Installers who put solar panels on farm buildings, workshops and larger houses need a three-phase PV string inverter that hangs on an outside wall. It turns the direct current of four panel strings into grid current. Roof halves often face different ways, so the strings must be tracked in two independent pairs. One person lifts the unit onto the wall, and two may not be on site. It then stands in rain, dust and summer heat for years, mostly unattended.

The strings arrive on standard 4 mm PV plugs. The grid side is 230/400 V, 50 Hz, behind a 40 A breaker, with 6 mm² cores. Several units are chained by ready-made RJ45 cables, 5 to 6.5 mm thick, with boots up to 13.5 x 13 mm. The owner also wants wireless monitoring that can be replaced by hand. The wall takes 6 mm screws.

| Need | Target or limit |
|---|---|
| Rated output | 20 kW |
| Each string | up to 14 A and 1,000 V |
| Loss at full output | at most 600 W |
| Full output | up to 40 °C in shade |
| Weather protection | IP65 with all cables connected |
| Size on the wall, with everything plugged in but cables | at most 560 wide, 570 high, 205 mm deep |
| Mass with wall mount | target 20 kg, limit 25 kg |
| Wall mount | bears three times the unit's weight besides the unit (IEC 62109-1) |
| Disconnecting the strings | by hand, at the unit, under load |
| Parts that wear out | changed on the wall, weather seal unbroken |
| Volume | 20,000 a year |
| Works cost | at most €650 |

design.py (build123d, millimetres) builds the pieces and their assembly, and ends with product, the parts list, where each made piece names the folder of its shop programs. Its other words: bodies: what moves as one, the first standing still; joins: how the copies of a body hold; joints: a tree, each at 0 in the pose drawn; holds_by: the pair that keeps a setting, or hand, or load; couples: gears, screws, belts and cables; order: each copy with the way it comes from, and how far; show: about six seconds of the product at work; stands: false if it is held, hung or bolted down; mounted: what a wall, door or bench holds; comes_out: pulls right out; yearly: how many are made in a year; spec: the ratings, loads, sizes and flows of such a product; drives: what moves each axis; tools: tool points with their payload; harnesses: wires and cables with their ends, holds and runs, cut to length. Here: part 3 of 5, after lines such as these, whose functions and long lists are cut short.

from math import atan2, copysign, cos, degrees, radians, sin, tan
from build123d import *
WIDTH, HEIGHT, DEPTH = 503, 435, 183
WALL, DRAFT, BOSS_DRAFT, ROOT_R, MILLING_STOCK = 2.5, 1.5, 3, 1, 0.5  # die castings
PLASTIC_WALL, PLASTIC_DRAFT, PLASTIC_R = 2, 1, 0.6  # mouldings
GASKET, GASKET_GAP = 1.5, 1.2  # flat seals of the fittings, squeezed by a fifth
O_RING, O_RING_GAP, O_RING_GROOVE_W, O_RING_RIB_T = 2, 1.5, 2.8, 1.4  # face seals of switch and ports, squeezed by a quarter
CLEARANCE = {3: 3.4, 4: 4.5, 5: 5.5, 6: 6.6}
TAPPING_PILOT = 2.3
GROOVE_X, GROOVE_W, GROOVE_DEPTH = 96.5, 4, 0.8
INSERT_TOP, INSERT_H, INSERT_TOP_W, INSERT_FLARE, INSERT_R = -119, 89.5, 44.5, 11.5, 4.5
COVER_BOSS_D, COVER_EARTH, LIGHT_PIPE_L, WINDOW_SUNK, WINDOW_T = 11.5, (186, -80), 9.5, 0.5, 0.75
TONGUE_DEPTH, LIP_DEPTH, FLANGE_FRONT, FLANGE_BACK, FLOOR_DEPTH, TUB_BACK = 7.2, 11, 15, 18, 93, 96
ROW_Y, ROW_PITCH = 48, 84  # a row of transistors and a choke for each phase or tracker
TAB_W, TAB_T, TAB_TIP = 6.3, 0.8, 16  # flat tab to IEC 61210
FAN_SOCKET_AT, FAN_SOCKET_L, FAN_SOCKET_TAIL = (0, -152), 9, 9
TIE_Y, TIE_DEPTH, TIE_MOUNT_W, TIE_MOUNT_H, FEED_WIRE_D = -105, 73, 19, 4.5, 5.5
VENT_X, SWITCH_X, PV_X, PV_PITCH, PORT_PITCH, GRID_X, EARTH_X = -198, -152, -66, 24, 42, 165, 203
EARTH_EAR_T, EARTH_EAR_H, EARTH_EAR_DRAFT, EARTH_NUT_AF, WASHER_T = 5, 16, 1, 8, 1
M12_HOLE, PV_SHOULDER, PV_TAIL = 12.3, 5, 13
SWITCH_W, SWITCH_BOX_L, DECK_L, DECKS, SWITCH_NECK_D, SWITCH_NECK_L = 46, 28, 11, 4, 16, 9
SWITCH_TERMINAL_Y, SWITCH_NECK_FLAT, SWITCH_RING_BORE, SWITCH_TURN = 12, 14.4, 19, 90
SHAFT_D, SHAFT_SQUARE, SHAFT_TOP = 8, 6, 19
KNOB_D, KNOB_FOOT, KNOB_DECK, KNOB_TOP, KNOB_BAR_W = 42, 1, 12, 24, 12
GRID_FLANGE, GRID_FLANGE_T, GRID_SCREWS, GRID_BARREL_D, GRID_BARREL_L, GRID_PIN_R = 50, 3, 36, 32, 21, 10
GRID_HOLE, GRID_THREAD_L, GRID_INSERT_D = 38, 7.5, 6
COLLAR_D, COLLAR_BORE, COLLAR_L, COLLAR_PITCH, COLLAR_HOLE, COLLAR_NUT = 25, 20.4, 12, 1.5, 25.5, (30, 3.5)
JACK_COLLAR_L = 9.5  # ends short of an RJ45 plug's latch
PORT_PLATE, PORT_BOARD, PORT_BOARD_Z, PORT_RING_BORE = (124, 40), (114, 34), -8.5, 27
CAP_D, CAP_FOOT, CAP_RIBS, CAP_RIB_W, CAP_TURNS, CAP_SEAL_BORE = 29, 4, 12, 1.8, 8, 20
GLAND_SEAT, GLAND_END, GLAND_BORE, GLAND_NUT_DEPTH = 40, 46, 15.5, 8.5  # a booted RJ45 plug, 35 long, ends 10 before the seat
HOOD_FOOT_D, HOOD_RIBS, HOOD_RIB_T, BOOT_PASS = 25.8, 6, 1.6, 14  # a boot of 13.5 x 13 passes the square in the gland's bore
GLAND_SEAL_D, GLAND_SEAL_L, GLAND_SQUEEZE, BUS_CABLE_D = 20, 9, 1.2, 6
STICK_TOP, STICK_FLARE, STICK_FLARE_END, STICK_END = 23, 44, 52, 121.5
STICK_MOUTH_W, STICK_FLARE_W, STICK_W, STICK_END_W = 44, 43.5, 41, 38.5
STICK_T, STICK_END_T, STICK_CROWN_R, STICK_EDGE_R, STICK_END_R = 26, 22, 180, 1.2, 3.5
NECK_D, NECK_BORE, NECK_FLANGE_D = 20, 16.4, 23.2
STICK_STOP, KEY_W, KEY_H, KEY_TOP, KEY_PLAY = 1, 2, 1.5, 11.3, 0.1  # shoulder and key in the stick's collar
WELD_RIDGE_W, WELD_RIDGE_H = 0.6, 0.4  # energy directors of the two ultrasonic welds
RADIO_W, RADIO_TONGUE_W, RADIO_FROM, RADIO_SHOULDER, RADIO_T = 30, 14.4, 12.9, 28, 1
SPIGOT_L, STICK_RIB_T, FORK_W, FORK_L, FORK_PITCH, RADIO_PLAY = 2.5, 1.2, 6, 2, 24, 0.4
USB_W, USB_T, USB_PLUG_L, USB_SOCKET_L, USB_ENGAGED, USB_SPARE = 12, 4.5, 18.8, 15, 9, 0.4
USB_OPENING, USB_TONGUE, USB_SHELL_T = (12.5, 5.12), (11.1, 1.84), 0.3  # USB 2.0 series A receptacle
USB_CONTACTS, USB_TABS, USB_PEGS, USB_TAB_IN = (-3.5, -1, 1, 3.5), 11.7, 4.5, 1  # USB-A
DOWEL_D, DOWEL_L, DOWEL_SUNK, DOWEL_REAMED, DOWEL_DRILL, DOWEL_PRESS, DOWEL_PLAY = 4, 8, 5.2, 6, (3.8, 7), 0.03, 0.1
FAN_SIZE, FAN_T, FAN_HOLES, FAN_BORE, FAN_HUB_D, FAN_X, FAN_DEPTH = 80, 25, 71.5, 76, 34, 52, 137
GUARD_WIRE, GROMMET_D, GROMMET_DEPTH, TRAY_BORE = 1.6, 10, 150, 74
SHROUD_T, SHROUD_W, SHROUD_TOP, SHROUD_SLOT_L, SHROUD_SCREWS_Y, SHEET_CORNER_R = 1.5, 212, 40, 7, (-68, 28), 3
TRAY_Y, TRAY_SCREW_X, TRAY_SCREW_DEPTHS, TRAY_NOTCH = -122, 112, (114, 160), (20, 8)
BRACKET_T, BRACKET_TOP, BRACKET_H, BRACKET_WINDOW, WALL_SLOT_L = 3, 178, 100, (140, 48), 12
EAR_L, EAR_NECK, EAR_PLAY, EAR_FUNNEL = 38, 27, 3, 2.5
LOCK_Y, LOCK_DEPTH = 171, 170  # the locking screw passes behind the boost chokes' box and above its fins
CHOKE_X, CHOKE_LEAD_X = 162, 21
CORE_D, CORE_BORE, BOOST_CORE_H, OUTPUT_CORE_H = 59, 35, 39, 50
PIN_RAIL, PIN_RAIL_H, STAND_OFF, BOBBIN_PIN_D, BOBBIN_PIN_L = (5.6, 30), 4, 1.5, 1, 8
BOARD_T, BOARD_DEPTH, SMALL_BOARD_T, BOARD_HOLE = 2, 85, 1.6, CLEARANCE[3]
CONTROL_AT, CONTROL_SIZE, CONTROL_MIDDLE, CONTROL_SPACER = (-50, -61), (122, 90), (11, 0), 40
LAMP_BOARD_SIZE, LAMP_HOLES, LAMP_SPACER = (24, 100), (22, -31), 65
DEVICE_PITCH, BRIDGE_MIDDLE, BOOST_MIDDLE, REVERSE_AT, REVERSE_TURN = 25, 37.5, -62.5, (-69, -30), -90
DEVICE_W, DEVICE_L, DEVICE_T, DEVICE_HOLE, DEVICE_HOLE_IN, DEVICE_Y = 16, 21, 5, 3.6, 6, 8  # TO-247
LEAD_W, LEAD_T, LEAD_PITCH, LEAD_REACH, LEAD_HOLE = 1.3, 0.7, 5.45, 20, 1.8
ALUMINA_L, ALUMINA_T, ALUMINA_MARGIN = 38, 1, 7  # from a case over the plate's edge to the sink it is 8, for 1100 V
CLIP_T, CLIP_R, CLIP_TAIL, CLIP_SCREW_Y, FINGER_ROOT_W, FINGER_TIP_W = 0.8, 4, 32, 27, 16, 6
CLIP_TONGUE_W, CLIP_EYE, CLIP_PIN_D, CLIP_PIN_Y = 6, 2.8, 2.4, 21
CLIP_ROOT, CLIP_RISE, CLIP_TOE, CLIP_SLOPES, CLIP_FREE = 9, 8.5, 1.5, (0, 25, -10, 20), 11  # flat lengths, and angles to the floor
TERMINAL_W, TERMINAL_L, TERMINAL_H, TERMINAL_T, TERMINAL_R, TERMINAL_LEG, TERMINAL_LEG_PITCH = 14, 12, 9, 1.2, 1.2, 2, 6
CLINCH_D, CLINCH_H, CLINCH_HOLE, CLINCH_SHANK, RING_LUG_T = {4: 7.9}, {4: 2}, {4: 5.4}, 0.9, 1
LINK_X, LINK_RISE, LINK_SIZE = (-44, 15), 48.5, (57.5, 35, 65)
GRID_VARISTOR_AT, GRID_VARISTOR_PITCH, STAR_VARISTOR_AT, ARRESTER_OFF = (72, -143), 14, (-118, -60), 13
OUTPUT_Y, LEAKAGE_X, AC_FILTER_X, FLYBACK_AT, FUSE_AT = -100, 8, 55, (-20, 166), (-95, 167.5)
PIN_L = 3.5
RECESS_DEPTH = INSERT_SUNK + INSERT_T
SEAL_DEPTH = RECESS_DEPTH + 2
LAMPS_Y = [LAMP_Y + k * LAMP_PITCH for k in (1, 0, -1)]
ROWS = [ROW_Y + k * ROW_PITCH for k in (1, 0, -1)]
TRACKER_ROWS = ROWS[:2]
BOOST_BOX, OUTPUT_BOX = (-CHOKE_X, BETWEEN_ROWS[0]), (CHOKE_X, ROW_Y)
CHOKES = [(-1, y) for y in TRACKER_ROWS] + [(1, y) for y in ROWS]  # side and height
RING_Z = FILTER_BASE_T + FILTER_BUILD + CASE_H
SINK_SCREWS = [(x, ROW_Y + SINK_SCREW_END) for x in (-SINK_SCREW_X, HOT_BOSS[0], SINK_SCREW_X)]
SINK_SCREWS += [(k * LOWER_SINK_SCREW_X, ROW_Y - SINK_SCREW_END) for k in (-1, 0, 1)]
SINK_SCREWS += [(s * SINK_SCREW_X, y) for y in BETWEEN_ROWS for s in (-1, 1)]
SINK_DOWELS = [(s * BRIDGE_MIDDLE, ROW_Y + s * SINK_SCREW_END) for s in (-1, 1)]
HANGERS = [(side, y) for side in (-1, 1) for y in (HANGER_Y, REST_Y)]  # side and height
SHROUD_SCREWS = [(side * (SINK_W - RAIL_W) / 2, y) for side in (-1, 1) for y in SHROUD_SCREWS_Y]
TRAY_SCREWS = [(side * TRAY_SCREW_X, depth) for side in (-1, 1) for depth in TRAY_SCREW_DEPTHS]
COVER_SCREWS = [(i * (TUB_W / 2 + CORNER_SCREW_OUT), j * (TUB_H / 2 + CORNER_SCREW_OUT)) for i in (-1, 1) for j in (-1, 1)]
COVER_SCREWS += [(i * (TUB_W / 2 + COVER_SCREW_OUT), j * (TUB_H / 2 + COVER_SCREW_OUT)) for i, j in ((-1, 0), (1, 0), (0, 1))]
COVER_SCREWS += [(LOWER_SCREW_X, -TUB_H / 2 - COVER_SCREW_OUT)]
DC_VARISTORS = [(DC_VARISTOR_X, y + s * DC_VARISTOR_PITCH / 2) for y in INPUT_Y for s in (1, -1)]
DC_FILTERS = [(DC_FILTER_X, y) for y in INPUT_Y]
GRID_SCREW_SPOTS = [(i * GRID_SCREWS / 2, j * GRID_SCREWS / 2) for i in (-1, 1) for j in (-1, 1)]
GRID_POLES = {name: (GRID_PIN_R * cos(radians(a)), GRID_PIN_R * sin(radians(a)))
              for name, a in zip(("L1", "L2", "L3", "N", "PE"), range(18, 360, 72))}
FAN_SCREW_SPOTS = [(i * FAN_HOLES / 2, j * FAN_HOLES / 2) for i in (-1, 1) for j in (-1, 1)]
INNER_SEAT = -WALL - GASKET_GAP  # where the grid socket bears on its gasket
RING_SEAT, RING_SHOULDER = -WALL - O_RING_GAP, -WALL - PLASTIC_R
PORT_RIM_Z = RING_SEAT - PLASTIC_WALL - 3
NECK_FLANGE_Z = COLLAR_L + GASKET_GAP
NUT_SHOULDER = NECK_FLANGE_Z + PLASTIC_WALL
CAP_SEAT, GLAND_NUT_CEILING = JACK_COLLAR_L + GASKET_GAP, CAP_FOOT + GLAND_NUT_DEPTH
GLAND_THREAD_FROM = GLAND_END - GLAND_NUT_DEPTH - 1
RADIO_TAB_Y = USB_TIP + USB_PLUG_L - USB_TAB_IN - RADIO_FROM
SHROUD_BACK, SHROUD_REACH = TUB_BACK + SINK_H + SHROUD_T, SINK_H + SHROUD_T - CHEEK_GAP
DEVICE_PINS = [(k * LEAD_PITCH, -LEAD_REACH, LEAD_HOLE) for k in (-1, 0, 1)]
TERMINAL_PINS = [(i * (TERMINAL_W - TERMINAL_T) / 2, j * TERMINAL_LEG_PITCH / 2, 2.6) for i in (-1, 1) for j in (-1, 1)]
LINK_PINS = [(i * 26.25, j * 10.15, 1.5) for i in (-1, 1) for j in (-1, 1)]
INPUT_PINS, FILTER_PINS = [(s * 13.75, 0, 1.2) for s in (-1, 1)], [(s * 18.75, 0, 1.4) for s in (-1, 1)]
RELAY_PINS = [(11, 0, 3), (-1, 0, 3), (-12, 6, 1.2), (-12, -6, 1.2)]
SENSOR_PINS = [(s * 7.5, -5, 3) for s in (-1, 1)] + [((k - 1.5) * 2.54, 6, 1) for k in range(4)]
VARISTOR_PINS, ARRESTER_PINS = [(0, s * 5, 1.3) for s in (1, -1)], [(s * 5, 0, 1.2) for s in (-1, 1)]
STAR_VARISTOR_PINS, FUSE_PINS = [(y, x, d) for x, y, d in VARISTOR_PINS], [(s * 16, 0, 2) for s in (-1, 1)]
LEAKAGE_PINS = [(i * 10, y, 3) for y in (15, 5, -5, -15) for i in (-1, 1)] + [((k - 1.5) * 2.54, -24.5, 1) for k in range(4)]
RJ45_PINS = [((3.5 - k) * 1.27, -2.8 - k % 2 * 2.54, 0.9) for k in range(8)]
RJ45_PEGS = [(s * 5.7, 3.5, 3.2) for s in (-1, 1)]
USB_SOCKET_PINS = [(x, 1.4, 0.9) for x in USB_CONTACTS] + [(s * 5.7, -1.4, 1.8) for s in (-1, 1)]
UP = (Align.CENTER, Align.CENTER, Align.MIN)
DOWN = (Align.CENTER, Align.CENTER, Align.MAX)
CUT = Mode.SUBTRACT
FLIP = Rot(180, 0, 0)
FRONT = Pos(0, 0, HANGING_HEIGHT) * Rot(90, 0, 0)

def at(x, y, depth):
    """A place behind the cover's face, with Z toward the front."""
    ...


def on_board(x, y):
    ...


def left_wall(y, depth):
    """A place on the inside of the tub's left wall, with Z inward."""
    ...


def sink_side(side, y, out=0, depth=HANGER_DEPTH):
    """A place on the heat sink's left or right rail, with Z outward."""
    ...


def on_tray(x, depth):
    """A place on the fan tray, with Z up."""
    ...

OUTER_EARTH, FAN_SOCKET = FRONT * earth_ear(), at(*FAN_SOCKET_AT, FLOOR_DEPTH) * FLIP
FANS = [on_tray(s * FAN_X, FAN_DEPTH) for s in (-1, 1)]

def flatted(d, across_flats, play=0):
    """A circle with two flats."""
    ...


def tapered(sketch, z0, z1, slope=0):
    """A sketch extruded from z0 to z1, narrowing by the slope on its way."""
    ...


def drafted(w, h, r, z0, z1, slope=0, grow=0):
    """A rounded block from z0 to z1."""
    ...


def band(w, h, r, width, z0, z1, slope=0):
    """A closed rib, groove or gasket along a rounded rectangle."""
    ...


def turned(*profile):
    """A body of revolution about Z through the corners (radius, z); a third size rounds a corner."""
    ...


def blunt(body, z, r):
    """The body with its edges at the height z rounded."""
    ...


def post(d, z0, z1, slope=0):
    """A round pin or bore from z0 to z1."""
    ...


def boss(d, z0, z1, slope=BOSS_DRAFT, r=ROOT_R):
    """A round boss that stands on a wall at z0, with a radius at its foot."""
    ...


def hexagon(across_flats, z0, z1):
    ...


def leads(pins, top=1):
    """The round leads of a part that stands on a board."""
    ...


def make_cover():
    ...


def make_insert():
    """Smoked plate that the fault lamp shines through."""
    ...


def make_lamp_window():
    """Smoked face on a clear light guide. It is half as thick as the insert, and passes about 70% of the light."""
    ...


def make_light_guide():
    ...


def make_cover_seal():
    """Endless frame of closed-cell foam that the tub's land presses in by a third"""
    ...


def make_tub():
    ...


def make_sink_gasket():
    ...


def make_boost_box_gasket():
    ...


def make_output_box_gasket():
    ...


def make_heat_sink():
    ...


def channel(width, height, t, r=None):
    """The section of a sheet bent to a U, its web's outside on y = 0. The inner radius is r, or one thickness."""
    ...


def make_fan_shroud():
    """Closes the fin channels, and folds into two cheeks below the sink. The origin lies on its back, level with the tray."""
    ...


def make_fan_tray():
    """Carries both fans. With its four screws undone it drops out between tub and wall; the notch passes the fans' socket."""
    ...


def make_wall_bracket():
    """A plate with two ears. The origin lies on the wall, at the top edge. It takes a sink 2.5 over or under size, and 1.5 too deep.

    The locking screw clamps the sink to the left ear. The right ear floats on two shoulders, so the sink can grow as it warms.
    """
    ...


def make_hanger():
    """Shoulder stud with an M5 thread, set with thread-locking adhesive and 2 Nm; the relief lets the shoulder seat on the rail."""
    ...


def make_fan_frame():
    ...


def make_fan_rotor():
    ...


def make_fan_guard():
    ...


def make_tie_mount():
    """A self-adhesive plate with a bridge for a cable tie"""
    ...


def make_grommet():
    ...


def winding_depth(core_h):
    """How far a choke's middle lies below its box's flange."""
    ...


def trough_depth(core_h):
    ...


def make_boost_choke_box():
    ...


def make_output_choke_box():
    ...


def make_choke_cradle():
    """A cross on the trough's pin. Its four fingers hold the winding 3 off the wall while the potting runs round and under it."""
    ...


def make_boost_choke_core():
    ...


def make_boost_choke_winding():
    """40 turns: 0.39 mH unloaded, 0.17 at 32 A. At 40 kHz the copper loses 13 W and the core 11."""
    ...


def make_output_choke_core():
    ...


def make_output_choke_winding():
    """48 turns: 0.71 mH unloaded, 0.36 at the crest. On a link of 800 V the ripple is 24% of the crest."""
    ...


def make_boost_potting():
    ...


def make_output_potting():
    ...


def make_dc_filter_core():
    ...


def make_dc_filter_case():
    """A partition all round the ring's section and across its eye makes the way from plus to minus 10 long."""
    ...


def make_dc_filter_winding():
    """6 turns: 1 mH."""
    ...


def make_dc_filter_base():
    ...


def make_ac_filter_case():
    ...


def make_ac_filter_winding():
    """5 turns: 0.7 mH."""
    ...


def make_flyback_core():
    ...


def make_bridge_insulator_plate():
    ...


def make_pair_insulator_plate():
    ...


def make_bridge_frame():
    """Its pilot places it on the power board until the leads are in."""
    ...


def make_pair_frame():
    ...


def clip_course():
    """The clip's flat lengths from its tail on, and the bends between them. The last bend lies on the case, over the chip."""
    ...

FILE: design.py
def clip_tongue():
    """Stays flat between the fingers, with an eye for the frame's pin."""
    with BuildSketch() as tongue:
        with Locations((CLIP_TAIL - CLIP_PIN_Y, 0)):
            Rectangle(CLIP_TAIL - CLIP_PIN_Y, CLIP_TONGUE_W, align=(Align.MAX, Align.CENTER))
            Circle(CLIP_TONGUE_W / 2)
            Circle(CLIP_EYE / 2, mode=CUT)
    return tongue.sketch


def clip_outline(length):
    """A root with two screw holes and two tapered fingers, with X from the tail. The slits beside the tongue end round."""
    fork, middle = CLIP_ROOT - 1, DEVICE_PITCH / 2
    slit = middle - (FINGER_ROOT_W + CLIP_TONGUE_W) / 2
    half = [(fork, middle - FINGER_ROOT_W / 2), (length, middle - FINGER_TIP_W / 2), (length, middle + FINGER_TIP_W / 2),
            (fork, middle + FINGER_ROOT_W / 2), (0, middle + FINGER_ROOT_W / 2)]
    with BuildSketch() as outline:
        Polygon(*half, *[(x, -y) for x, y in reversed(half)], align=None)
        fillet(outline.vertices().filter_by(lambda vertex: abs(vertex.Y) > half[0][1] + 1), 1)
        with Locations((fork, 0)), GridLocations(0, CLIP_TONGUE_W + slit, 1, 2):
            Circle(slit / 2, mode=CUT)
        with Locations((CLIP_TAIL - CLIP_SCREW_Y, 0)), GridLocations(0, DEVICE_PITCH, 1, 2):
            Circle(CLEARANCE[3] / 2, mode=CUT)
    return outline.sketch


def make_device_clip():
    """Presses two cases onto their plate, with 54 N each: a free finger's tip lies 1.8 lower. The origin lies under its tail."""
    legs, bends = clip_course()
    with BuildPart() as clip:
        with BuildSketch(Plane.XZ):
            with BuildLine():
                tips = []
                for upper in (False, True):
                    leg = Line((0, upper * CLIP_T), (legs[0], upper * CLIP_T))
                    for length, bend in zip(legs[1:], bends):
                        arc = JernArc(leg @ 1, leg % 1, CLIP_R + CLIP_T * (upper == (bend < 0)), bend)
                        leg = Line(arc @ 1, arc @ 1 + (arc % 1) * length)
                    tips.append(leg @ 1)
                Line((0, 0), (0, CLIP_T))
                Line(*tips)
            make_face()
        extrude(amount=DEVICE_PITCH, both=True)
        extrude(clip_outline(tips[0].X), amount=2 * DEVICE_T, mode=Mode.INTERSECT)
        extrude(clip_tongue(), amount=CLIP_T)
    return clip.part


def terminal_side():
    """A side of the terminal, with Y up from the board: it stands on its shoulders, and two legs pass through."""
    with BuildSketch() as side:
        Rectangle(TERMINAL_L, TERMINAL_H, align=(Align.CENTER, Align.MIN))
        fillet(side.vertices().group_by(Axis.Y)[0], 0.6)
        with Locations(*[(y, 0) for _, y, _ in TERMINAL_PINS[:2]]):
            RectangleRounded(TERMINAL_LEG, 2 * PIN_L, 0.6)
        fillet(side.vertices().filter_by_position(Axis.Y, -0.01, 0.01).sort_by(Axis.X)[1:-1], 0.3)
    return side.sketch


def make_board_terminal():
    """A tinned bridge on four legs, with a clinch nut under it for a ring lug's screw."""
    t = TERMINAL_T
    with BuildPart() as terminal:
        extrude(Plane.XZ * Pos(0, TERMINAL_H) * Rot(0, 0, 180) * channel(TERMINAL_W, TERMINAL_H + PIN_L, t, TERMINAL_R),
                amount=TERMINAL_L / 2, both=True)
        extrude(Plane.YZ * terminal_side(), amount=TERMINAL_W, both=True, mode=Mode.INTERSECT)
        Hole(CLINCH_HOLE[4] / 2)
    return terminal.part


def make_power_device():
    """TO-247 case lying on its back, with the leads bent up through the board."""
    lead_top = TUB_BACK - ALUMINA_T - BOARD_DEPTH + PIN_L
    with BuildPart() as device:
        with Locations((0, DEVICE_HOLE_IN - DEVICE_L / 2)):
            Box(DEVICE_W, DEVICE_L, DEVICE_T, align=UP)
        chamfer(device.edges().group_by(Axis.Z)[-1], 0.4)
        Cylinder(DEVICE_HOLE / 2, DEVICE_T, align=UP, mode=CUT)
        with Locations(*[(x, y, 2.1) for x, y, _ in DEVICE_PINS]):
            Box(LEAD_W, LEAD_T, lead_top - 2.1, align=UP)
            Box(LEAD_W, 6, LEAD_T, align=(Align.CENTER, Align.MIN, Align.MIN))
    return device.part


def boxed_part(length, width, height, pins):
    with BuildPart() as part:
        add(drafted(length, width, 1, 0, height))
        chamfer(part.edges().group_by(Axis.Z)[-1], 0.5)
        add(leads(pins))
    return part.part


def make_link_capacitor():
    return boxed_part(*LINK_SIZE, LINK_PINS)


def make_input_capacitor():
    return boxed_part(31.5, 20, 35, INPUT_PINS)


def make_filter_capacitor():
    return boxed_part(41.5, 24, 40, FILTER_PINS)


def make_grid_relay():
    return boxed_part(30.5, 16, 25, RELAY_PINS)


def make_current_sensor():
    return boxed_part(22, 14, 17, SENSOR_PINS)


def make_varistor(t):
    with BuildPart() as varistor:
        with Locations((0, 0, 10.5)):
            Cylinder(10.5, t, rotation=(0, 90, 0))
        fillet(varistor.edges().filter_by(GeomType.CIRCLE), 2)
        add(leads(VARISTOR_PINS, 5))
    return varistor.part


def make_gas_arrester():
    """Tube 8 x 6 with its wires bent down."""
    with BuildPart() as arrester:
        with Locations(Pos(0, 0, 4) * Rot(0, 90, 0)):
            Cylinder(4, 6)
            Cylinder(0.6, ARRESTER_PINS[1][0] - ARRESTER_PINS[0][0] + 1.2)
        add(leads(ARRESTER_PINS, 4))
    return arrester.part


def make_supply_fuse():
    """Fuse 10x38 with a solder pin on each cap."""
    with BuildPart() as fuse:
        with Locations(Pos(0, 0, 6.5) * Rot(0, 90, 0)):
            Cylinder(4.9, 36)
            with Locations((0, 0, -14), (0, 0, 14)):
                Cylinder(5.15, 10)
        add(leads(FUSE_PINS, 3))
    return fuse.part

def make_leakage_sensor():
    """A cased ring core with four conductors led through it."""
    with BuildPart() as sensor:
        add(Pos(0, -3) * drafted(25, 46, 2, 0, 6))
        with Locations((0, 0, 18)):
            Cylinder(16, 13, rotation=(0, 90, 0))
            Cylinder(8, 13, rotation=(0, 90, 0), mode=CUT)
        with BuildSketch(*[Plane.XZ.offset(y - 1) for y in (-5.25, -1.75, 1.75, 5.25)]):
            add(Pos(0, 19) * Rot(0, 0, 180) * channel(22.5, 14, 2.5))
        extrude(amount=2)
        add(leads(LEAKAGE_PINS))
    return sensor.part


def make_spacer(length):
    """Hexagon spacer, M3 inside at the top and outside at the foot."""
    with BuildPart() as spacer:
        add(hexagon(5.5, 0, length))
        Cylinder(1.5, 6, align=DOWN)
        add(post(3, length - 9, length), mode=CUT)
    return spacer.part


# Underside

def ring_groove(bore):
    """Stands on a fitting's face: a shoulder that centres an O-ring, and a rib round the ring that stops on the wall."""
    ring, groove, root = bore / 2, bore / 2 + O_RING_GROOVE_W, RING_SEAT - 0.5
    rib = groove + O_RING_RIB_T
    return turned((0, root), (rib + 0.7, root), (rib + 0.7, RING_SEAT), (rib, RING_SEAT, PLASTIC_R), (rib - 0.1, -WALL), (groove + 0.1, -WALL),
                  (groove, RING_SEAT, PLASTIC_R), (ring, RING_SEAT, PLASTIC_R), (ring - 0.05, RING_SHOULDER), (0, RING_SHOULDER))


def switch_terminal(deck, side):
    """The mouth of a deck's terminal. The decks' contacts stand crosswise in turn."""
    return side * SWITCH_W / 2, side * SWITCH_TERMINAL_Y * (-1) ** deck, -SWITCH_BOX_L - (deck + 0.5) * DECK_L


def make_dc_switch():
    """Snap-action box, four contact decks, an end plate and two tie rods. The flats of its threaded neck take the torque."""
    end = -SWITCH_BOX_L - DECKS * DECK_L
    with BuildPart() as switch:
        add(drafted(SWITCH_W, SWITCH_W, 6, 0.4 - SWITCH_BOX_L, RING_SEAT))
        add(drafted(SWITCH_W, SWITCH_W, 7, end - 1, RING_SEAT, grow=-1))
        for deck in range(DECKS):
            top = -SWITCH_BOX_L - deck * DECK_L
            add(drafted(SWITCH_W, SWITCH_W, 3, top - DECK_L + 0.4, top - 0.4))
        add(drafted(SWITCH_W, SWITCH_W, 3, end - 3, end - 0.4))
        with GridLocations(0, SWITCH_W, 1, 2):
            add(drafted(6, 3, 1, end - 3, 6 - SWITCH_BOX_L))
        mouths = [switch_terminal(deck, side) for deck in range(DECKS) for side in (-1, 1)]
        with Locations(*mouths):
            Box(2, 11, 7.5, mode=CUT)
        with Locations(*[(x * 0.7, y / SWITCH_TERMINAL_Y * SWITCH_W / 2, z) for x, y, z in mouths]):
            Cylinder(3, 6, rotation=(90, 0, 0), mode=CUT)
        add(ring_groove(SWITCH_RING_BORE))
        add(tapered(flatted(SWITCH_NECK_D, SWITCH_NECK_FLAT), RING_SEAT, SWITCH_NECK_L))
        add(post(SHAFT_D + 0.1, -20, SWITCH_NECK_L), mode=CUT)
    return switch.part


def shaft_section(z, play=0):
    with BuildSketch(Plane.XY.offset(z)) as square:
        Circle((SHAFT_D + play) / 2)
        Rectangle(SHAFT_SQUARE + play, SHAFT_SQUARE + play, mode=Mode.INTERSECT)
    return square.sketch


def make_switch_shaft():
    with BuildPart() as shaft:
        add(post(SHAFT_D, -20, SWITCH_NECK_L))
        extrude(shaft_section(SWITCH_NECK_L), amount=SHAFT_TOP - SWITCH_NECK_L)
        add(post(3, SHAFT_TOP - 8, SHAFT_TOP), mode=CUT)
    return shaft.part


def make_switch_knob():
    """A skirt over the neck's nut and a hollow bar, whose arrow shows the position."""
    w, ceiling = PLASTIC_WALL, KNOB_DECK - PLASTIC_WALL
    with BuildPart() as knob:
        add(blunt(post(KNOB_D, KNOB_FOOT, KNOB_DECK, 2), KNOB_DECK, PLASTIC_R))
        add(blunt(drafted(KNOB_D - 4, KNOB_BAR_W, 4, KNOB_DECK, KNOB_TOP, 2), KNOB_TOP, 1.5))
        fillet(knob.faces().filter_by(Plane.XY).sort_by(Axis.Z)[1].inner_wires()[0].edges(), PLASTIC_R)
        add(blunt(post(KNOB_D - 2 * w, KNOB_FOOT, ceiling, 2), ceiling, PLASTIC_R), mode=CUT)
        with GridLocations(23, 0, 2, 1):
            add(blunt(drafted(11, KNOB_BAR_W - 2 * w, 2, ceiling, KNOB_TOP - w, 2), KNOB_TOP - w, PLASTIC_R), mode=CUT)
        loft([shaft_section(ceiling, 0.25), shaft_section(SHAFT_TOP, 0.05)], ruled=True, mode=CUT)
        with Locations((0, 0, KNOB_TOP)):
            CounterBoreHole(CLEARANCE[3] / 2, 3.3, KNOB_TOP - SHAFT_TOP - w)
        with BuildSketch(Plane.XY.offset(KNOB_TOP)):
            with Locations((12, 0)):
                RegularPolygon(3.5, 3)
        extrude(amount=-0.4, mode=CUT)
    return knob.part


def pv_body():
    """Panel part of a 4 mm PV connector: M12 thread, crimp tail and a body of 18.8."""
    return turned((0, -PV_TAIL), (4, -PV_TAIL), (4, -11), (6, -11), (6, 0), (9.4, 0), (9.4, PV_SHOULDER - 1), (8.4, PV_SHOULDER), (0, PV_SHOULDER))


def make_pv_plus_socket():
    """PV male: sleeve 12, mouth 9.7 x 5, bore 8.1 x 23, pin 4."""
    with BuildPart() as socket:
        add(pv_body())
        with Locations((0, 0, PV_SHOULDER)):
            add(turned((4.05, 0), (6, 0), (6, 23), (4.85, 23), (4.85, 18), (4.05, 18)))
            add(turned((0, 0), (2, 0), (2, 8.5), (1.4, 9.2), (0, 9.2)))
        # Eyes for the plug's latches
        with BuildSketch(Plane.XY.offset(PV_SHOULDER + 16)):
            RectangleRounded(18.8, 7, 1)
            Rectangle(16.8, 4.4, mode=CUT)
            Circle(5.5, mode=CUT)
        extrude(amount=4)
    return socket.part


def make_pv_minus_socket():
    """PV female: barrel 8 x 22.5 with a step of 9.2 x 4.5, and two latch arms."""
    with BuildPart() as socket:
        add(pv_body())
        with Locations((0, 0, PV_SHOULDER)):
            add(turned((2.05, 0), (4.6, 0), (4.6, 4.5), (4, 4.5), (4, 22.5), (2.05, 22.5)))
        with BuildSketch(Plane.XZ):
            with Locations((0, PV_SHOULDER)):
                Polygon((6.8, 0), (8.2, 0), (8.2, 7.2), (9, 7.2), (7.8, 12), (6.8, 12), align=None)
            mirror(about=Plane.YZ)
        extrude(amount=1.8, both=True)
    return socket.part


def make_grid_socket():
    """Five-pole panel socket that seals from inside. Its inserts stop on the wall, and are blind, so no water follows the screws."""
    with BuildPart() as socket:
        add(drafted(GRID_FLANGE, GRID_FLANGE, 5, INNER_SEAT - GRID_FLANGE_T, INNER_SEAT))
        add(turned((0, -GRID_BARREL_L), (GRID_BARREL_D / 2, -GRID_BARREL_L), (GRID_BARREL_D / 2, INNER_SEAT), (17.5, INNER_SEAT), (17.5, 14),
                   (18.5, 14), (18.5, 16), (17.5, 17), (17.5, 23), (15, 23), (15, 5), (0, 5)))
        with Locations((0, 14.5, 5)):
            Box(3, 2, 18, align=UP)
        with Locations(*GRID_POLES.values()):
            add(post(4, 5, 19))
            add(post(6, -GRID_BARREL_L, 1 - GRID_BARREL_L), mode=CUT)
        with Locations(*[(x, y, INNER_SEAT) for x, y in GRID_SCREW_SPOTS]):
            Cylinder(4.5, GRID_THREAD_L + PLASTIC_WALL, align=DOWN)
            Cylinder(GRID_INSERT_D / 2, GASKET_GAP, align=UP)
            add(post(4, -GRID_THREAD_L, GASKET_GAP), mode=CUT)
    return socket.part


def make_grid_socket_gasket():
    with BuildPart() as gasket:
        with BuildSketch():
            RectangleRounded(GRID_FLANGE, GRID_FLANGE, 5)
            Circle(GRID_HOLE / 2, mode=CUT)
            with Locations(*GRID_SCREW_SPOTS):
                Circle(GRID_INSERT_D / 2 + 0.25, mode=CUT)
        extrude(amount=GASKET)
    return gasket.part


def make_pressure_vent():
    with BuildPart() as vent:
        add(hexagon(16, 0, 3))
        add(turned((0, -10), (6, -10), (6, 3), (7.8, 3), (7.8, 6), (6.5, 7), (0, 7)))
        add(post(7, -10, 2), mode=CUT)
        with Locations((0, 0, 4)), PolarLocations(7.5, 6):
            Box(2, 4, 1, mode=CUT)
    return vent.part


def shouldered_bore(foot, shoulder, mouth, d, lean=0.1):
    """A collar's bore, cored from both ends, with a ring of that inside diameter between the cores."""
    r, under = COLLAR_BORE / 2, shoulder - PLASTIC_WALL
    return turned((0, foot), (r + lean, foot), (r, under, PLASTIC_R), (d / 2 + 0.05, under), (d / 2, shoulder), (r - 0.12, shoulder, 0.3),
                  (r, mouth), (0, mouth))


def make_port_housing():
    """Carries the port board inside the tub. Its three collars M25 x 1.5 take lock nuts, and the two caps and the stick's nut."""
    back = RING_SEAT - PLASTIC_WALL
    with BuildPart() as housing:
        add(drafted(*PORT_PLATE, 5, PORT_RIM_Z, RING_SEAT, PLASTIC_DRAFT))
        add(blunt(drafted(*PORT_PLATE, 5, PORT_RIM_Z, back, PLASTIC_DRAFT, -1.5), back, PLASTIC_R), mode=CUT)
        with GridLocations(PORT_PITCH, 0, 3, 1):
            add(ring_groove(PORT_RING_BORE))
        with Locations((-PORT_PITCH, 0), (0, 0)):
            add(boss(COLLAR_D, RING_SHOULDER, JACK_COLLAR_L, 0, PLASTIC_R))
            add(post(COLLAR_BORE, JACK_COLLAR_L, back, -0.6), mode=CUT)
        # In the stick's collar a shoulder takes the nut's pull and a key its drag, so that neither reaches the plug.
        with Locations((PORT_PITCH, 0)):
            add(boss(COLLAR_D, RING_SHOULDER, COLLAR_L, 0, PLASTIC_R))
            add(shouldered_bore(back, STICK_STOP, COLLAR_L, NECK_BORE), mode=CUT)
            with Locations((0, COLLAR_BORE / 2)):
                add(drafted(KEY_W, 2 * KEY_H, 0.4, STICK_STOP, KEY_TOP, 0.6))
        with GridLocations(PORT_PITCH, 0, 2, 1):
            add(boss(6, back, PORT_BOARD_Z, PLASTIC_DRAFT, PLASTIC_R))
            add(post(TAPPING_PILOT, RING_SEAT, PORT_BOARD_Z), mode=CUT)
    return housing.part


def ribbed_cap(ceiling):
    """A cup with grip ribs that screws onto a collar."""
    top = ceiling + PLASTIC_WALL
    with BuildSketch() as outline:
        Circle(CAP_D / 2)
        with PolarLocations(CAP_D / 2 - 0.2, CAP_RIBS):
            Circle(CAP_RIB_W / 2)
        fillet(outline.vertices().sort_by_distance((0, 0))[:2 * CAP_RIBS], PLASTIC_R)
    with BuildPart() as cap:
        add(blunt(tapered(outline.sketch, top, CAP_FOOT, -PLASTIC_DRAFT), top, PLASTIC_R))
        add(blunt(post(COLLAR_D, CAP_FOOT, ceiling), ceiling, PLASTIC_R), mode=CUT)
    return cap.part


def boot_pass(top):
    """Four notches in a gland's shoulder, for the corners of a ready-made cable's boot."""
    return drafted(BOOT_PASS, BOOT_PASS, 1, top, top - PLASTIC_WALL, -PLASTIC_DRAFT)


def make_port_cap():
    """A hood over the RJ45 plug and its boot, whose neck is the body of a cable gland. The plug is threaded through it before it goes on."""
    foot, r = CAP_SEAT + PLASTIC_WALL, COLLAR_D / 2
    with BuildPart() as cap:
        add(ribbed_cap(CAP_SEAT))
        add(turned((0, foot), (HOOD_FOOT_D / 2, foot), (r, GLAND_THREAD_FROM), (r, GLAND_END), (0, GLAND_END)))
        with PolarLocations(0, HOOD_RIBS // 2, angular_range=180):
            add(drafted(CAP_D - 1.5, HOOD_RIB_T, PLASTIC_R, foot, GLAND_THREAD_FROM - 1, 0.6))
        add([shouldered_bore(CAP_SEAT, GLAND_SEAT, GLAND_END, GLAND_BORE, lean=0.4), boot_pass(GLAND_SEAT)], mode=CUT)
    return cap.part


def make_cap_seal():
    with BuildPart() as seal:
        Cylinder(COLLAR_D / 2 - 0.5, GASKET, align=DOWN)
        Hole(CAP_SEAL_BORE / 2)
    return seal.part


def make_gland_nut():
    """Squeezes the slit seal onto the bus cable, which seals it and takes its pull."""
    with BuildPart() as nut:
        add(ribbed_cap(GLAND_NUT_CEILING))
        add(post(GLAND_BORE, GLAND_NUT_CEILING + PLASTIC_WALL, GLAND_NUT_CEILING, -PLASTIC_DRAFT), mode=CUT)
        add(boot_pass(GLAND_NUT_CEILING + PLASTIC_WALL), mode=CUT)
    return nut.part


def make_gland_seal():
    with BuildPart() as seal:
        Cylinder(GLAND_SEAL_D / 2, GLAND_SEAL_L, align=UP)
        chamfer(seal.edges().filter_by(GeomType.CIRCLE), 0.3)
        Hole(BUS_CABLE_D / 2 - 0.2)
    return seal.part


def make_gland_plug():
    """Stands in for the cable while the port is unused. The origin lies under its head."""
    r = BUS_CABLE_D / 2
    with BuildPart() as plug:
        add(turned((0, -GLAND_SEAL_L), (r, -GLAND_SEAL_L, 1), (r, 0), (r + 2, 0), (r + 2, 1.2, 0.5), (0, 1.2)))
    return plug.part


def make_rj45_jack():
    """Upright RJ45 jack to IEC 60603-7, for a plug 11.7 wide, with eight spring wires."""
    with BuildPart() as jack:
        add(drafted(15, 13.6, 1, 0, 16.5))
        with BuildSketch(Plane.XY.offset(16.5)):
            with Locations((0, -1.5)):
                Rectangle(11.9, 6.9)
            with Locations((0, 2.5)):
                Rectangle(6.2, 2)
                Rectangle(4, 5.5)
        extrude(amount=-13, mode=CUT)
        with BuildSketch(*[Plane.YZ.offset((k - 3.5) * 1.02) for k in range(8)]):
            Polygon((-5.5, 14), (-2, 5), (-1.6, 5), (-5.1, 14), align=None)
        extrude(amount=0.2, both=True)
        add(leads(RJ45_PINS + RJ45_PEGS))
    return jack.part


def make_usb_socket():
    """Upright USB-A receptacle."""
    with BuildPart() as socket:
        add(drafted(*USB_OPENING, 0.4, 0, USB_SOCKET_L, grow=USB_SHELL_T))
        add(drafted(*USB_OPENING, 0.4, USB_SOCKET_L - USB_ENGAGED, USB_SOCKET_L), mode=CUT)
        with Locations((0, 0.95)):
            Box(*USB_TONGUE, USB_SOCKET_L - 0.5, align=UP)
        add(leads(USB_SOCKET_PINS))
    return socket.part


def make_usb_plug():
    """USB-A plug, 12 x 4.5, with its tip on z = 0."""
    with BuildPart() as plug:
        add(drafted(USB_W, USB_T, 0.3, 0, USB_PLUG_L))
        with Locations((0, 0.95)):
            Box(11.3, 1.95, USB_ENGAGED, align=UP, mode=CUT)
        # Shell tabs and pegs through the board, and four tails on it
        with BuildSketch(Plane.XZ.offset(USB_T / 2 - 0.5)):
            with Locations((0, USB_PLUG_L - USB_TAB_IN)):
                with GridLocations(USB_TABS, 0, 2, 1):
                    Rectangle(0.3, 1.8)
                with GridLocations(USB_PEGS, 0, 2, 1):
                    Circle(0.5)
        extrude(amount=RADIO_T + 1)
        with Locations(*[(x, 0.1 - USB_T / 2, USB_PLUG_L) for x in USB_CONTACTS]):
            Box(0.8, 0.2, 2.2, align=UP)
    return plug.part


# Radio stick

def stick_section(z, w, t, inset=0):
    """Flat sides, with a crowned front and back."""
    x, y = w / 2 - inset, t / 2 - inset
    side = y - STICK_CROWN_R + (STICK_CROWN_R ** 2 - x ** 2) ** 0.5
    with BuildSketch(Plane.XY.offset(z)) as section:
        with BuildLine():
            for s in (1, -1):
                ThreePointArc((s * x, s * side), (0, s * y), (-s * x, s * side))
                Line((-s * x, s * side), (-s * x, -s * side))
        make_face()
        fillet(section.vertices(), max(STICK_EDGE_R - inset, 0.7))
    return section.sketch


def stick_room(wall):
    with BuildPart() as room:
        loft([stick_section(*row, wall) for row in ((STICK_TOP, STICK_MOUTH_W, STICK_T), (STICK_FLARE, STICK_FLARE_W, STICK_T - 0.8),
                                                    (STICK_FLARE_END, STICK_W, STICK_T - 1.2), (STICK_END - wall, STICK_END_W, STICK_END_T))],
             ruled=True)
    return room.part


def make_stick_shell():
    w = PLASTIC_WALL
    with BuildPart() as shell:
        with BuildSketch(Plane.XZ) as outline:
            with BuildLine():
                flank = Line((STICK_END_W / 2, STICK_END), (STICK_W / 2, STICK_FLARE_END))
                flare = TangentArc(flank @ 1, (STICK_FLARE_W / 2, STICK_FLARE), tangent=flank % 1)
                head = Line(flare @ 1, (STICK_MOUTH_W / 2, STICK_TOP))
                mirror(about=Plane.YZ)
                Line(head @ 1, (-STICK_MOUTH_W / 2, STICK_TOP))
                Line(flank @ 0, (-STICK_END_W / 2, STICK_END))
            make_face()
            fillet(outline.vertices().group_by(Axis.Y)[-1], STICK_END_R)
        extrude(amount=STICK_T, both=True)
        loft([stick_section(z, STICK_MOUTH_W + 3, t) for z, t in ((STICK_TOP - 1, STICK_T), (STICK_END + 1, STICK_END_T))],
             ruled=True, mode=Mode.INTERSECT)
        fillet([edge for edge in shell.edges() if abs(edge.center().Y) > 1 and edge.center().Z > STICK_TOP + 1], STICK_EDGE_R)
        # Room and the ribs that hold the board's end
        add(blunt(stick_room(w), STICK_END - w, PLASTIC_R), mode=CUT)
        with Locations((0, -(USB_T + RADIO_T) / 2)), GridLocations(RADIO_W / 2, RADIO_T + 4.1, 2, 2):
            add(drafted(STICK_RIB_T, 4, 0.4, STICK_END - w, STICK_END - w - 5, PLASTIC_DRAFT))
    return shell.part


def make_stick_lid():
    """Closes the shell with a spigot all round. Two forks hold the board's shoulders"""
    w, mouth, fork_end = PLASTIC_WALL, (STICK_MOUTH_W, STICK_T), RADIO_SHOULDER + FORK_L
    with BuildPart() as lid:
        add(stick_room(w + 0.03))
        split(bisect_by=Plane.XY.offset(STICK_TOP + SPIGOT_L), keep=Keep.BOTTOM)
        loft([stick_section(STICK_TOP - w, *mouth, 0.1), stick_section(STICK_TOP, *mouth)], ruled=True)
        # The ridge that melts into the shell's rim, as moulded
        outer, inner = ([stick_section(STICK_TOP + z, *mouth, (w + s * width) / 2) for z, width in ((0, WELD_RIDGE_W), (WELD_RIDGE_H, 0.1))]
                        for s in (-1, 1))
        add(loft(outer, ruled=True, mode=Mode.PRIVATE) - loft(inner, ruled=True, mode=Mode.PRIVATE))
        well = stick_section(0, STICK_MOUTH_W - 1, STICK_T, w + STICK_RIB_T + 0.1)
        add(blunt(tapered(well, STICK_TOP, STICK_TOP + SPIGOT_L, -PLASTIC_DRAFT), STICK_TOP, PLASTIC_R), mode=CUT)
        with Locations((0, -(USB_T + RADIO_T) / 2)), GridLocations(FORK_PITCH, 0, 2, 1):
            add(drafted(STICK_RIB_T + 0.2, FORK_W, 0.4, STICK_TOP, fork_end, PLASTIC_DRAFT))
            add(drafted(FORK_W, RADIO_T + 0.1, 0.2, RADIO_SHOULDER, fork_end, -BOSS_DRAFT), mode=CUT)
        # Socket for the neck
        add(boss(NECK_D + 3.2, STICK_TOP - w, NUT_SHOULDER + w + 0.3, PLASTIC_DRAFT, 0.5))
        add(post(NECK_D + 0.1, STICK_TOP - w, NUT_SHOULDER, -0.5), mode=CUT)
        add(post(NECK_BORE, STICK_TOP - w, STICK_TOP, -PLASTIC_DRAFT), mode=CUT)
    return lid.part


def make_stick_neck():
    """A slotted spigot that guides, keys and stops the stick in its collar, and the flange that the nut draws onto the seal"""
    tip, end, ridge = STICK_STOP, STICK_TOP - PLASTIC_WALL, (NECK_D + NECK_BORE) / 4
    with BuildPart() as neck:
        add(post(NECK_D, NECK_FLANGE_Z, tip, 0.6))
        chamfer(neck.edges().group_by(Axis.Z)[0], 0.4)
        add(post(NECK_FLANGE_D, NECK_FLANGE_Z, NUT_SHOULDER, PLASTIC_DRAFT))
        add(post(NECK_D, end, NUT_SHOULDER, -0.5))
        fillet(neck.edges().filter_by(GeomType.CIRCLE).filter_by_position(Axis.Z, NECK_FLANGE_Z, NUT_SHOULDER).sort_by(SortBy.RADIUS)[:2], 0.3)
        add(post(NECK_BORE, end, tip, -0.6), mode=CUT)
        with Locations((0, NECK_D / 2)):
            add(drafted(KEY_W, 4 * KEY_H, 0.4, tip, KEY_TOP + 0.3, 0.6, KEY_PLAY), mode=CUT)
        # The ridge that melts into the lid, as moulded
        add(turned((ridge - WELD_RIDGE_W / 2, end), (ridge + WELD_RIDGE_W / 2, end), (ridge, end + WELD_RIDGE_H)))
    return neck.part


def make_stick_nut():
    """Union nut, captive between the neck's flange and the lid"""
    with BuildPart() as nut:
        add(ribbed_cap(NUT_SHOULDER))
        add(post(NECK_D + 0.5, NUT_SHOULDER + PLASTIC_WALL, NUT_SHOULDER, -PLASTIC_DRAFT), mode=CUT)
    return nut.part


def make_radio_board():
    """Lies along Y from its tongue, which carries the plug"""
    with BuildPart() as board:
        with BuildSketch() as outline:
            with Locations((0, RADIO_SHOULDER - RADIO_FROM)):
                Rectangle(RADIO_W, STICK_END - PLASTIC_WALL - RADIO_SHOULDER - RADIO_PLAY, align=(Align.CENTER, Align.MIN))
            Rectangle(RADIO_TONGUE_W, STICK_TOP, align=(Align.CENTER, Align.MIN))
            fillet(outline.vertices(), 0.5)
            with Locations((0, RADIO_TAB_Y)):
                with GridLocations(USB_TABS, 0, 2, 1):
                    SlotOverall(2.5, 0.7, rotation=90, mode=CUT)
                with GridLocations(USB_PEGS, 0, 2, 1):
                    Circle(0.55, mode=CUT)
        extrude(amount=RADIO_T)
    return board.part


# Standard parts

PAN_HEADS = {2.9: (5.5, 2.4), 3: (5.6, 2.4), 4: (8, 3.1), 5: (9.5, 3.7)}
BUTTON_HEADS = {3: (5.7, 1.65, 2), 4: (7.6, 2.2, 2.5), 5: (9.5, 2.75, 3)}


def make_pan_screw(d, length):
    head, h = PAN_HEADS[d]
    with BuildPart() as screw:
        Cylinder(head / 2, h, align=UP)
        fillet(screw.edges().group_by(Axis.Z)[-1], 0.55 * h)
        Cylinder(d / 2, length, align=DOWN)
        with Locations((0, 0, h)), PolarLocations(0, 2, angular_range=180):
            Box(d, 0.25 * d, 0.65 * h, align=DOWN, mode=CUT)
    return screw.part


def make_button_screw(d, length):
    head, h, key = BUTTON_HEADS[d]
    with BuildPart() as screw:
        with BuildSketch(Plane.XZ):
            with BuildLine():
                Polyline((0.4 * d, h), (0, h), (0, -length), (d / 2, -length), (d / 2, 0), (head / 2, 0), (head / 2, 0.15 * h))
                RadiusArc((0.4 * d, h), (head / 2, 0.15 * h), 0.6 * head)
            make_face()
        revolve(axis=Axis.Z)
        add(hexagon(key, 0.3 * h, h), mode=CUT)
    return screw.part


def make_dowel(d, length):
    with BuildPart() as dowel:
        Cylinder(d / 2, length, align=UP)
        chamfer(dowel.edges().filter_by(GeomType.CIRCLE), d / 10)
    return dowel.part


def make_nut(d, across_flats, h):
    r = across_flats / 2
    with BuildPart() as nut:
        add(hexagon(across_flats, 0, h))
        add(turned((d / 2, 0), (0.98 * r, 0), (1.2 * r, 0.13 * r), (1.2 * r, h - 0.13 * r), (0.98 * r, h), (d / 2, h)), mode=Mode.INTERSECT)
    return nut.part


def make_nylon_nut(d, across_flats, h, over_all):
    r = across_flats / 2
    with BuildPart() as nut:
        add(make_nut(d, across_flats, h))
        add(turned((d / 2, h), (r - 0.2, h), (r - 0.7, over_all), (d / 2, over_all)))
    return nut.part


def make_earth_tab():
    with BuildPart() as tab:
        with BuildSketch():
            Circle(5)
            RectangleRounded(TAB_W, TAB_TIP, 0.8, align=(Align.CENTER, Align.MIN))
            Circle(2.65, mode=CUT)
        extrude(amount=TAB_T)
    return tab.part


def make_clinch_nut(d):
    with BuildPart() as nut:
        Cylinder(CLINCH_D[d] / 2, CLINCH_H[d], align=UP)
        Cylinder(CLINCH_HOLE[d] / 2, CLINCH_SHANK, align=DOWN)
        Hole(d / 2)
    return nut.part


def make_terminal_screw():
    """M4 x 8 with a captive conical washer, pressed flat, which keeps the lug tight as the copper settles."""
    with BuildPart() as screw:
        Cylinder(4.5, WASHER_T, align=UP)
        add(Pos(0, 0, WASHER_T) * make_pan_screw(4, 8))
    return screw.part


def make_washer(bore, d, t, teeth=0):
    with BuildPart() as washer:
        with BuildSketch():
            Circle(d / 2)
            Circle(bore / 2, mode=CUT)
            if teeth:
                with PolarLocations(d / 2, teeth):
                    Rectangle(2, 1, mode=CUT)
        extrude(amount=t)
    return washer.part


def make_o_ring(bore, cord):
    with BuildPart() as ring:
        Torus((bore + cord) / 2, cord / 2)
    return ring.part


def make_fan_socket():
    """Round socket M8 to IEC 61076-2-104, six poles. Its neck M12 x 1 comes through the floor from inside, where its flange seals."""
    with BuildPart() as socket:
        add([hexagon(16, -4, 0), post(12, 0, FAN_SOCKET_L), post(10, -FAN_SOCKET_TAIL, 0)])
        add(band(6.8, 6.8, 3.4, 1.3, FAN_SOCKET_L - 7, FAN_SOCKET_L), mode=CUT)
        with PolarLocations(1.7, 6):
            add(post(0.7, FAN_SOCKET_L - 5, FAN_SOCKET_L), mode=CUT)
    return socket.part


if __name__ == "__main__":
    m3x8, m4x10, m4x35, m5x10 = (make_pan_screw(*size) for size in ((3, 8), (4, 10), (4, 35), (5, 10)))
    button_m3x10, button_m4x8, button_m4x10, button_m5x12 = (make_button_screw(*size) for size in ((3, 10), (4, 8), (4, 10), (5, 12)))
    tapping, port_ring, port_nut = make_pan_screw(2.9, 6.5), make_o_ring(PORT_RING_BORE, O_RING), make_nut(COLLAR_D, *COLLAR_NUT)
    m4_nut, m12_nut = make_nylon_nut(4, 7, 3.2, 5), make_nut(12, 15, 5)
    terminal_screw, clinch_m4, dowel = make_terminal_screw(), make_clinch_nut(4), make_dowel(DOWEL_D, DOWEL_L)
    m5_washer, toothed_washer = make_washer(5.3, 10, WASHER_T), make_washer(5.3, 10, WASHER_T, 12)
    light_guide, lamp_window, hanger, cap, cap_seal = make_light_guide(), make_lamp_window(), make_hanger(), make_port_cap(), make_cap_seal()
    gland_nut, gland_seal, gland_plug = make_gland_nut(), make_gland_seal(), make_gland_plug()
    cradle, boost_core, boost_winding = make_choke_cradle(), make_boost_choke_core(), make_boost_choke_winding()
    output_core, output_winding = make_output_choke_core(), make_output_choke_winding()
    boost_chokes = [at(-CHOKE_X, y, TUB_BACK + winding_depth(BOOST_CORE_H)) * Rot(0, 0, 180) for y in TRACKER_ROWS]
    output_chokes = [at(CHOKE_X, y, TUB_BACK + winding_depth(OUTPUT_CORE_H)) for y in ROWS]
    fan_frame, fan_rotor, fan_guard = make_fan_frame(), make_fan_rotor(), make_fan_guard()
    bridge_plate, pair_plate, bridge_frame, pair_frame = (make_bridge_insulator_plate(), make_pair_insulator_plate(),
                                                          make_bridge_frame(), make_pair_frame())
    clip, device, terminal, arrester = make_device_clip(), make_power_device(), make_board_terminal(), make_gas_arrester()
    dc_varistor, ac_varistor = make_varistor(7), make_varistor(6)
    dc_discs = [*(on_board(x, y) for x, y in DC_VARISTORS), on_board(*STAR_VARISTOR_AT) * Rot(0, 0, 90)]
    link_capacitor, input_capacitor, filter_capacitor = make_link_capacitor(), make_input_capacitor(), make_filter_capacitor()
    dc_base, dc_core, dc_case, dc_winding = make_dc_filter_base(), make_dc_filter_core(), make_dc_filter_case(), make_dc_filter_winding()
    ac_case, ac_winding = make_ac_filter_case(), make_ac_filter_winding()
    dc_rings, ac_ring = [on_board(x, y) * Pos(0, 0, RING_Z) for x, y in DC_FILTERS], on_board(AC_FILTER_X, OUTPUT_Y) * Pos(0, 0, RING_Z)
    flyback_core, bobbin_pin = make_flyback_core(), make_dowel(BOBBIN_PIN_D, BOBBIN_PIN_L)
    relay, sensor, jack = make_grid_relay(), make_current_sensor(), make_rj45_jack()
    pv_plus, pv_minus = make_pv_plus_socket(), make_pv_minus_socket()
    control_spacer, lamp_spacer = make_spacer(CONTROL_SPACER), make_spacer(LAMP_SPACER)
    device_seat = TUB_BACK - ALUMINA_T

    assembly = Compound(children=[
        FRONT * make_tub(),  # Tub-1
        FRONT * make_cover(),  # Cover-1
        at(0, 0, SEAL_DEPTH) * make_cover_seal(),  # Cover seal-1
        at(GROOVE_X, INSERT_TOP, RECESS_DEPTH) * make_insert(),  # Insert-1
        *[at(GROOVE_X, y, WALL if y > INSERT_TOP else SEAL_DEPTH) * light_guide for y in LAMPS_Y],  # Light guide
        *[at(GROOVE_X, y, WINDOW_SUNK + WINDOW_T) * lamp_window for y in LAMPS_Y[:2]],  # Lamp window
        *[at(x, y, FLANGE_BACK) * FLIP * m5_washer for x, y in COVER_SCREWS],  # Cover washer
        *[at(x, y, FLANGE_BACK + WASHER_T) * FLIP * button_m5x12 for x, y in COVER_SCREWS],  # Cover screw

        at(0, ROW_Y, TUB_BACK) * make_heat_sink(),  # Heat sink-1
        *[at(x, y, TUB_BACK + DOWEL_SUNK) * dowel for x, y in SINK_DOWELS],  # Sink dowel
        at(0, ROW_Y, TUB_BACK) * make_sink_gasket(),  # Sink gasket-1
        *[at(x, y, FLOOR_DEPTH) * button_m4x8 for x, y in SINK_SCREWS],  # Sink screw
        at(0, TRAY_Y, SHROUD_BACK) * make_fan_shroud(),  # Fan shroud-1
        *[on_tray(x, depth) * Pos(0, 0, SHROUD_T) * clinch_m4 for x, depth in TRAY_SCREWS],  # Tray nut
        *[at(x, y, SHROUD_BACK) * FLIP * button_m4x8 for x, y in SHROUD_SCREWS],  # Shroud screw
        on_tray(0, FAN_DEPTH) * Pos(0, 0, -SHROUD_T) * make_fan_tray(),  # Fan tray-1
        *[on_tray(x, depth) * Pos(0, 0, -SHROUD_T) * FLIP * button_m4x8 for x, depth in TRAY_SCREWS],  # Tray screw
        *[fan * fan_frame for fan in FANS],  # Fan frame
        *[fan * fan_rotor for fan in FANS],  # Fan rotor
        *[fan * Pos(0, 0, -SHROUD_T) * fan_guard for fan in FANS],  # Fan guard
        *[fan * Pos(x, y, -SHROUD_T - GUARD_WIRE) * FLIP * m4x35 for fan in FANS for x, y in FAN_SCREW_SPOTS],  # Fan screw
        *[fan * Pos(x, y, FAN_T) * m4_nut for fan in FANS for x, y in FAN_SCREW_SPOTS],  # Fan nut
        on_tray(0, GROMMET_DEPTH) * make_grommet(),  # Grommet-1
        left_wall(TIE_Y, TIE_DEPTH) * make_tie_mount(),  # Tie mount-1
        FAN_SOCKET * make_fan_socket(),  # Fan socket-1
        FAN_SOCKET * Pos(0, 0, WALL) * make_nut(12, 15, 3),  # Fan socket nut-1
        at(EAR_PLAY / 2, BRACKET_TOP, DEPTH) * make_wall_bracket(),  # Wall bracket-1
        *[sink_side(side, y) * hanger for side, y in HANGERS],  # Hanger
        sink_side(-1, LOCK_Y, BRACKET_T, LOCK_DEPTH) * button_m5x12,  # Locking screw-1

        at(*BOOST_BOX, TUB_BACK) * make_boost_choke_box(),  # Boost choke box-1
        at(*OUTPUT_BOX, TUB_BACK) * make_output_choke_box(),  # Output choke box-1
        at(*BOOST_BOX, TUB_BACK) * make_boost_box_gasket(),  # Boost box gasket-1
        at(*OUTPUT_BOX, TUB_BACK) * make_output_box_gasket(),  # Output box gasket-1
        at(*BOOST_BOX, TUB_BACK) * make_boost_potting(),  # Boost potting-1
        at(*OUTPUT_BOX, TUB_BACK) * make_output_potting(),  # Output potting-1
        *[at(side * CHOKE_X, y, TUB_BACK + trough_depth(OUTPUT_CORE_H if side > 0 else BOOST_CORE_H)) * cradle for side, y in CHOKES],  # Choke cradle
        *[choke * boost_core for choke in boost_chokes],  # Boost choke core
        *[choke * boost_winding for choke in boost_chokes],  # Boost choke winding
        *[choke * output_core for choke in output_chokes],  # Output choke core
        *[choke * output_winding for choke in output_chokes],  # Output choke winding
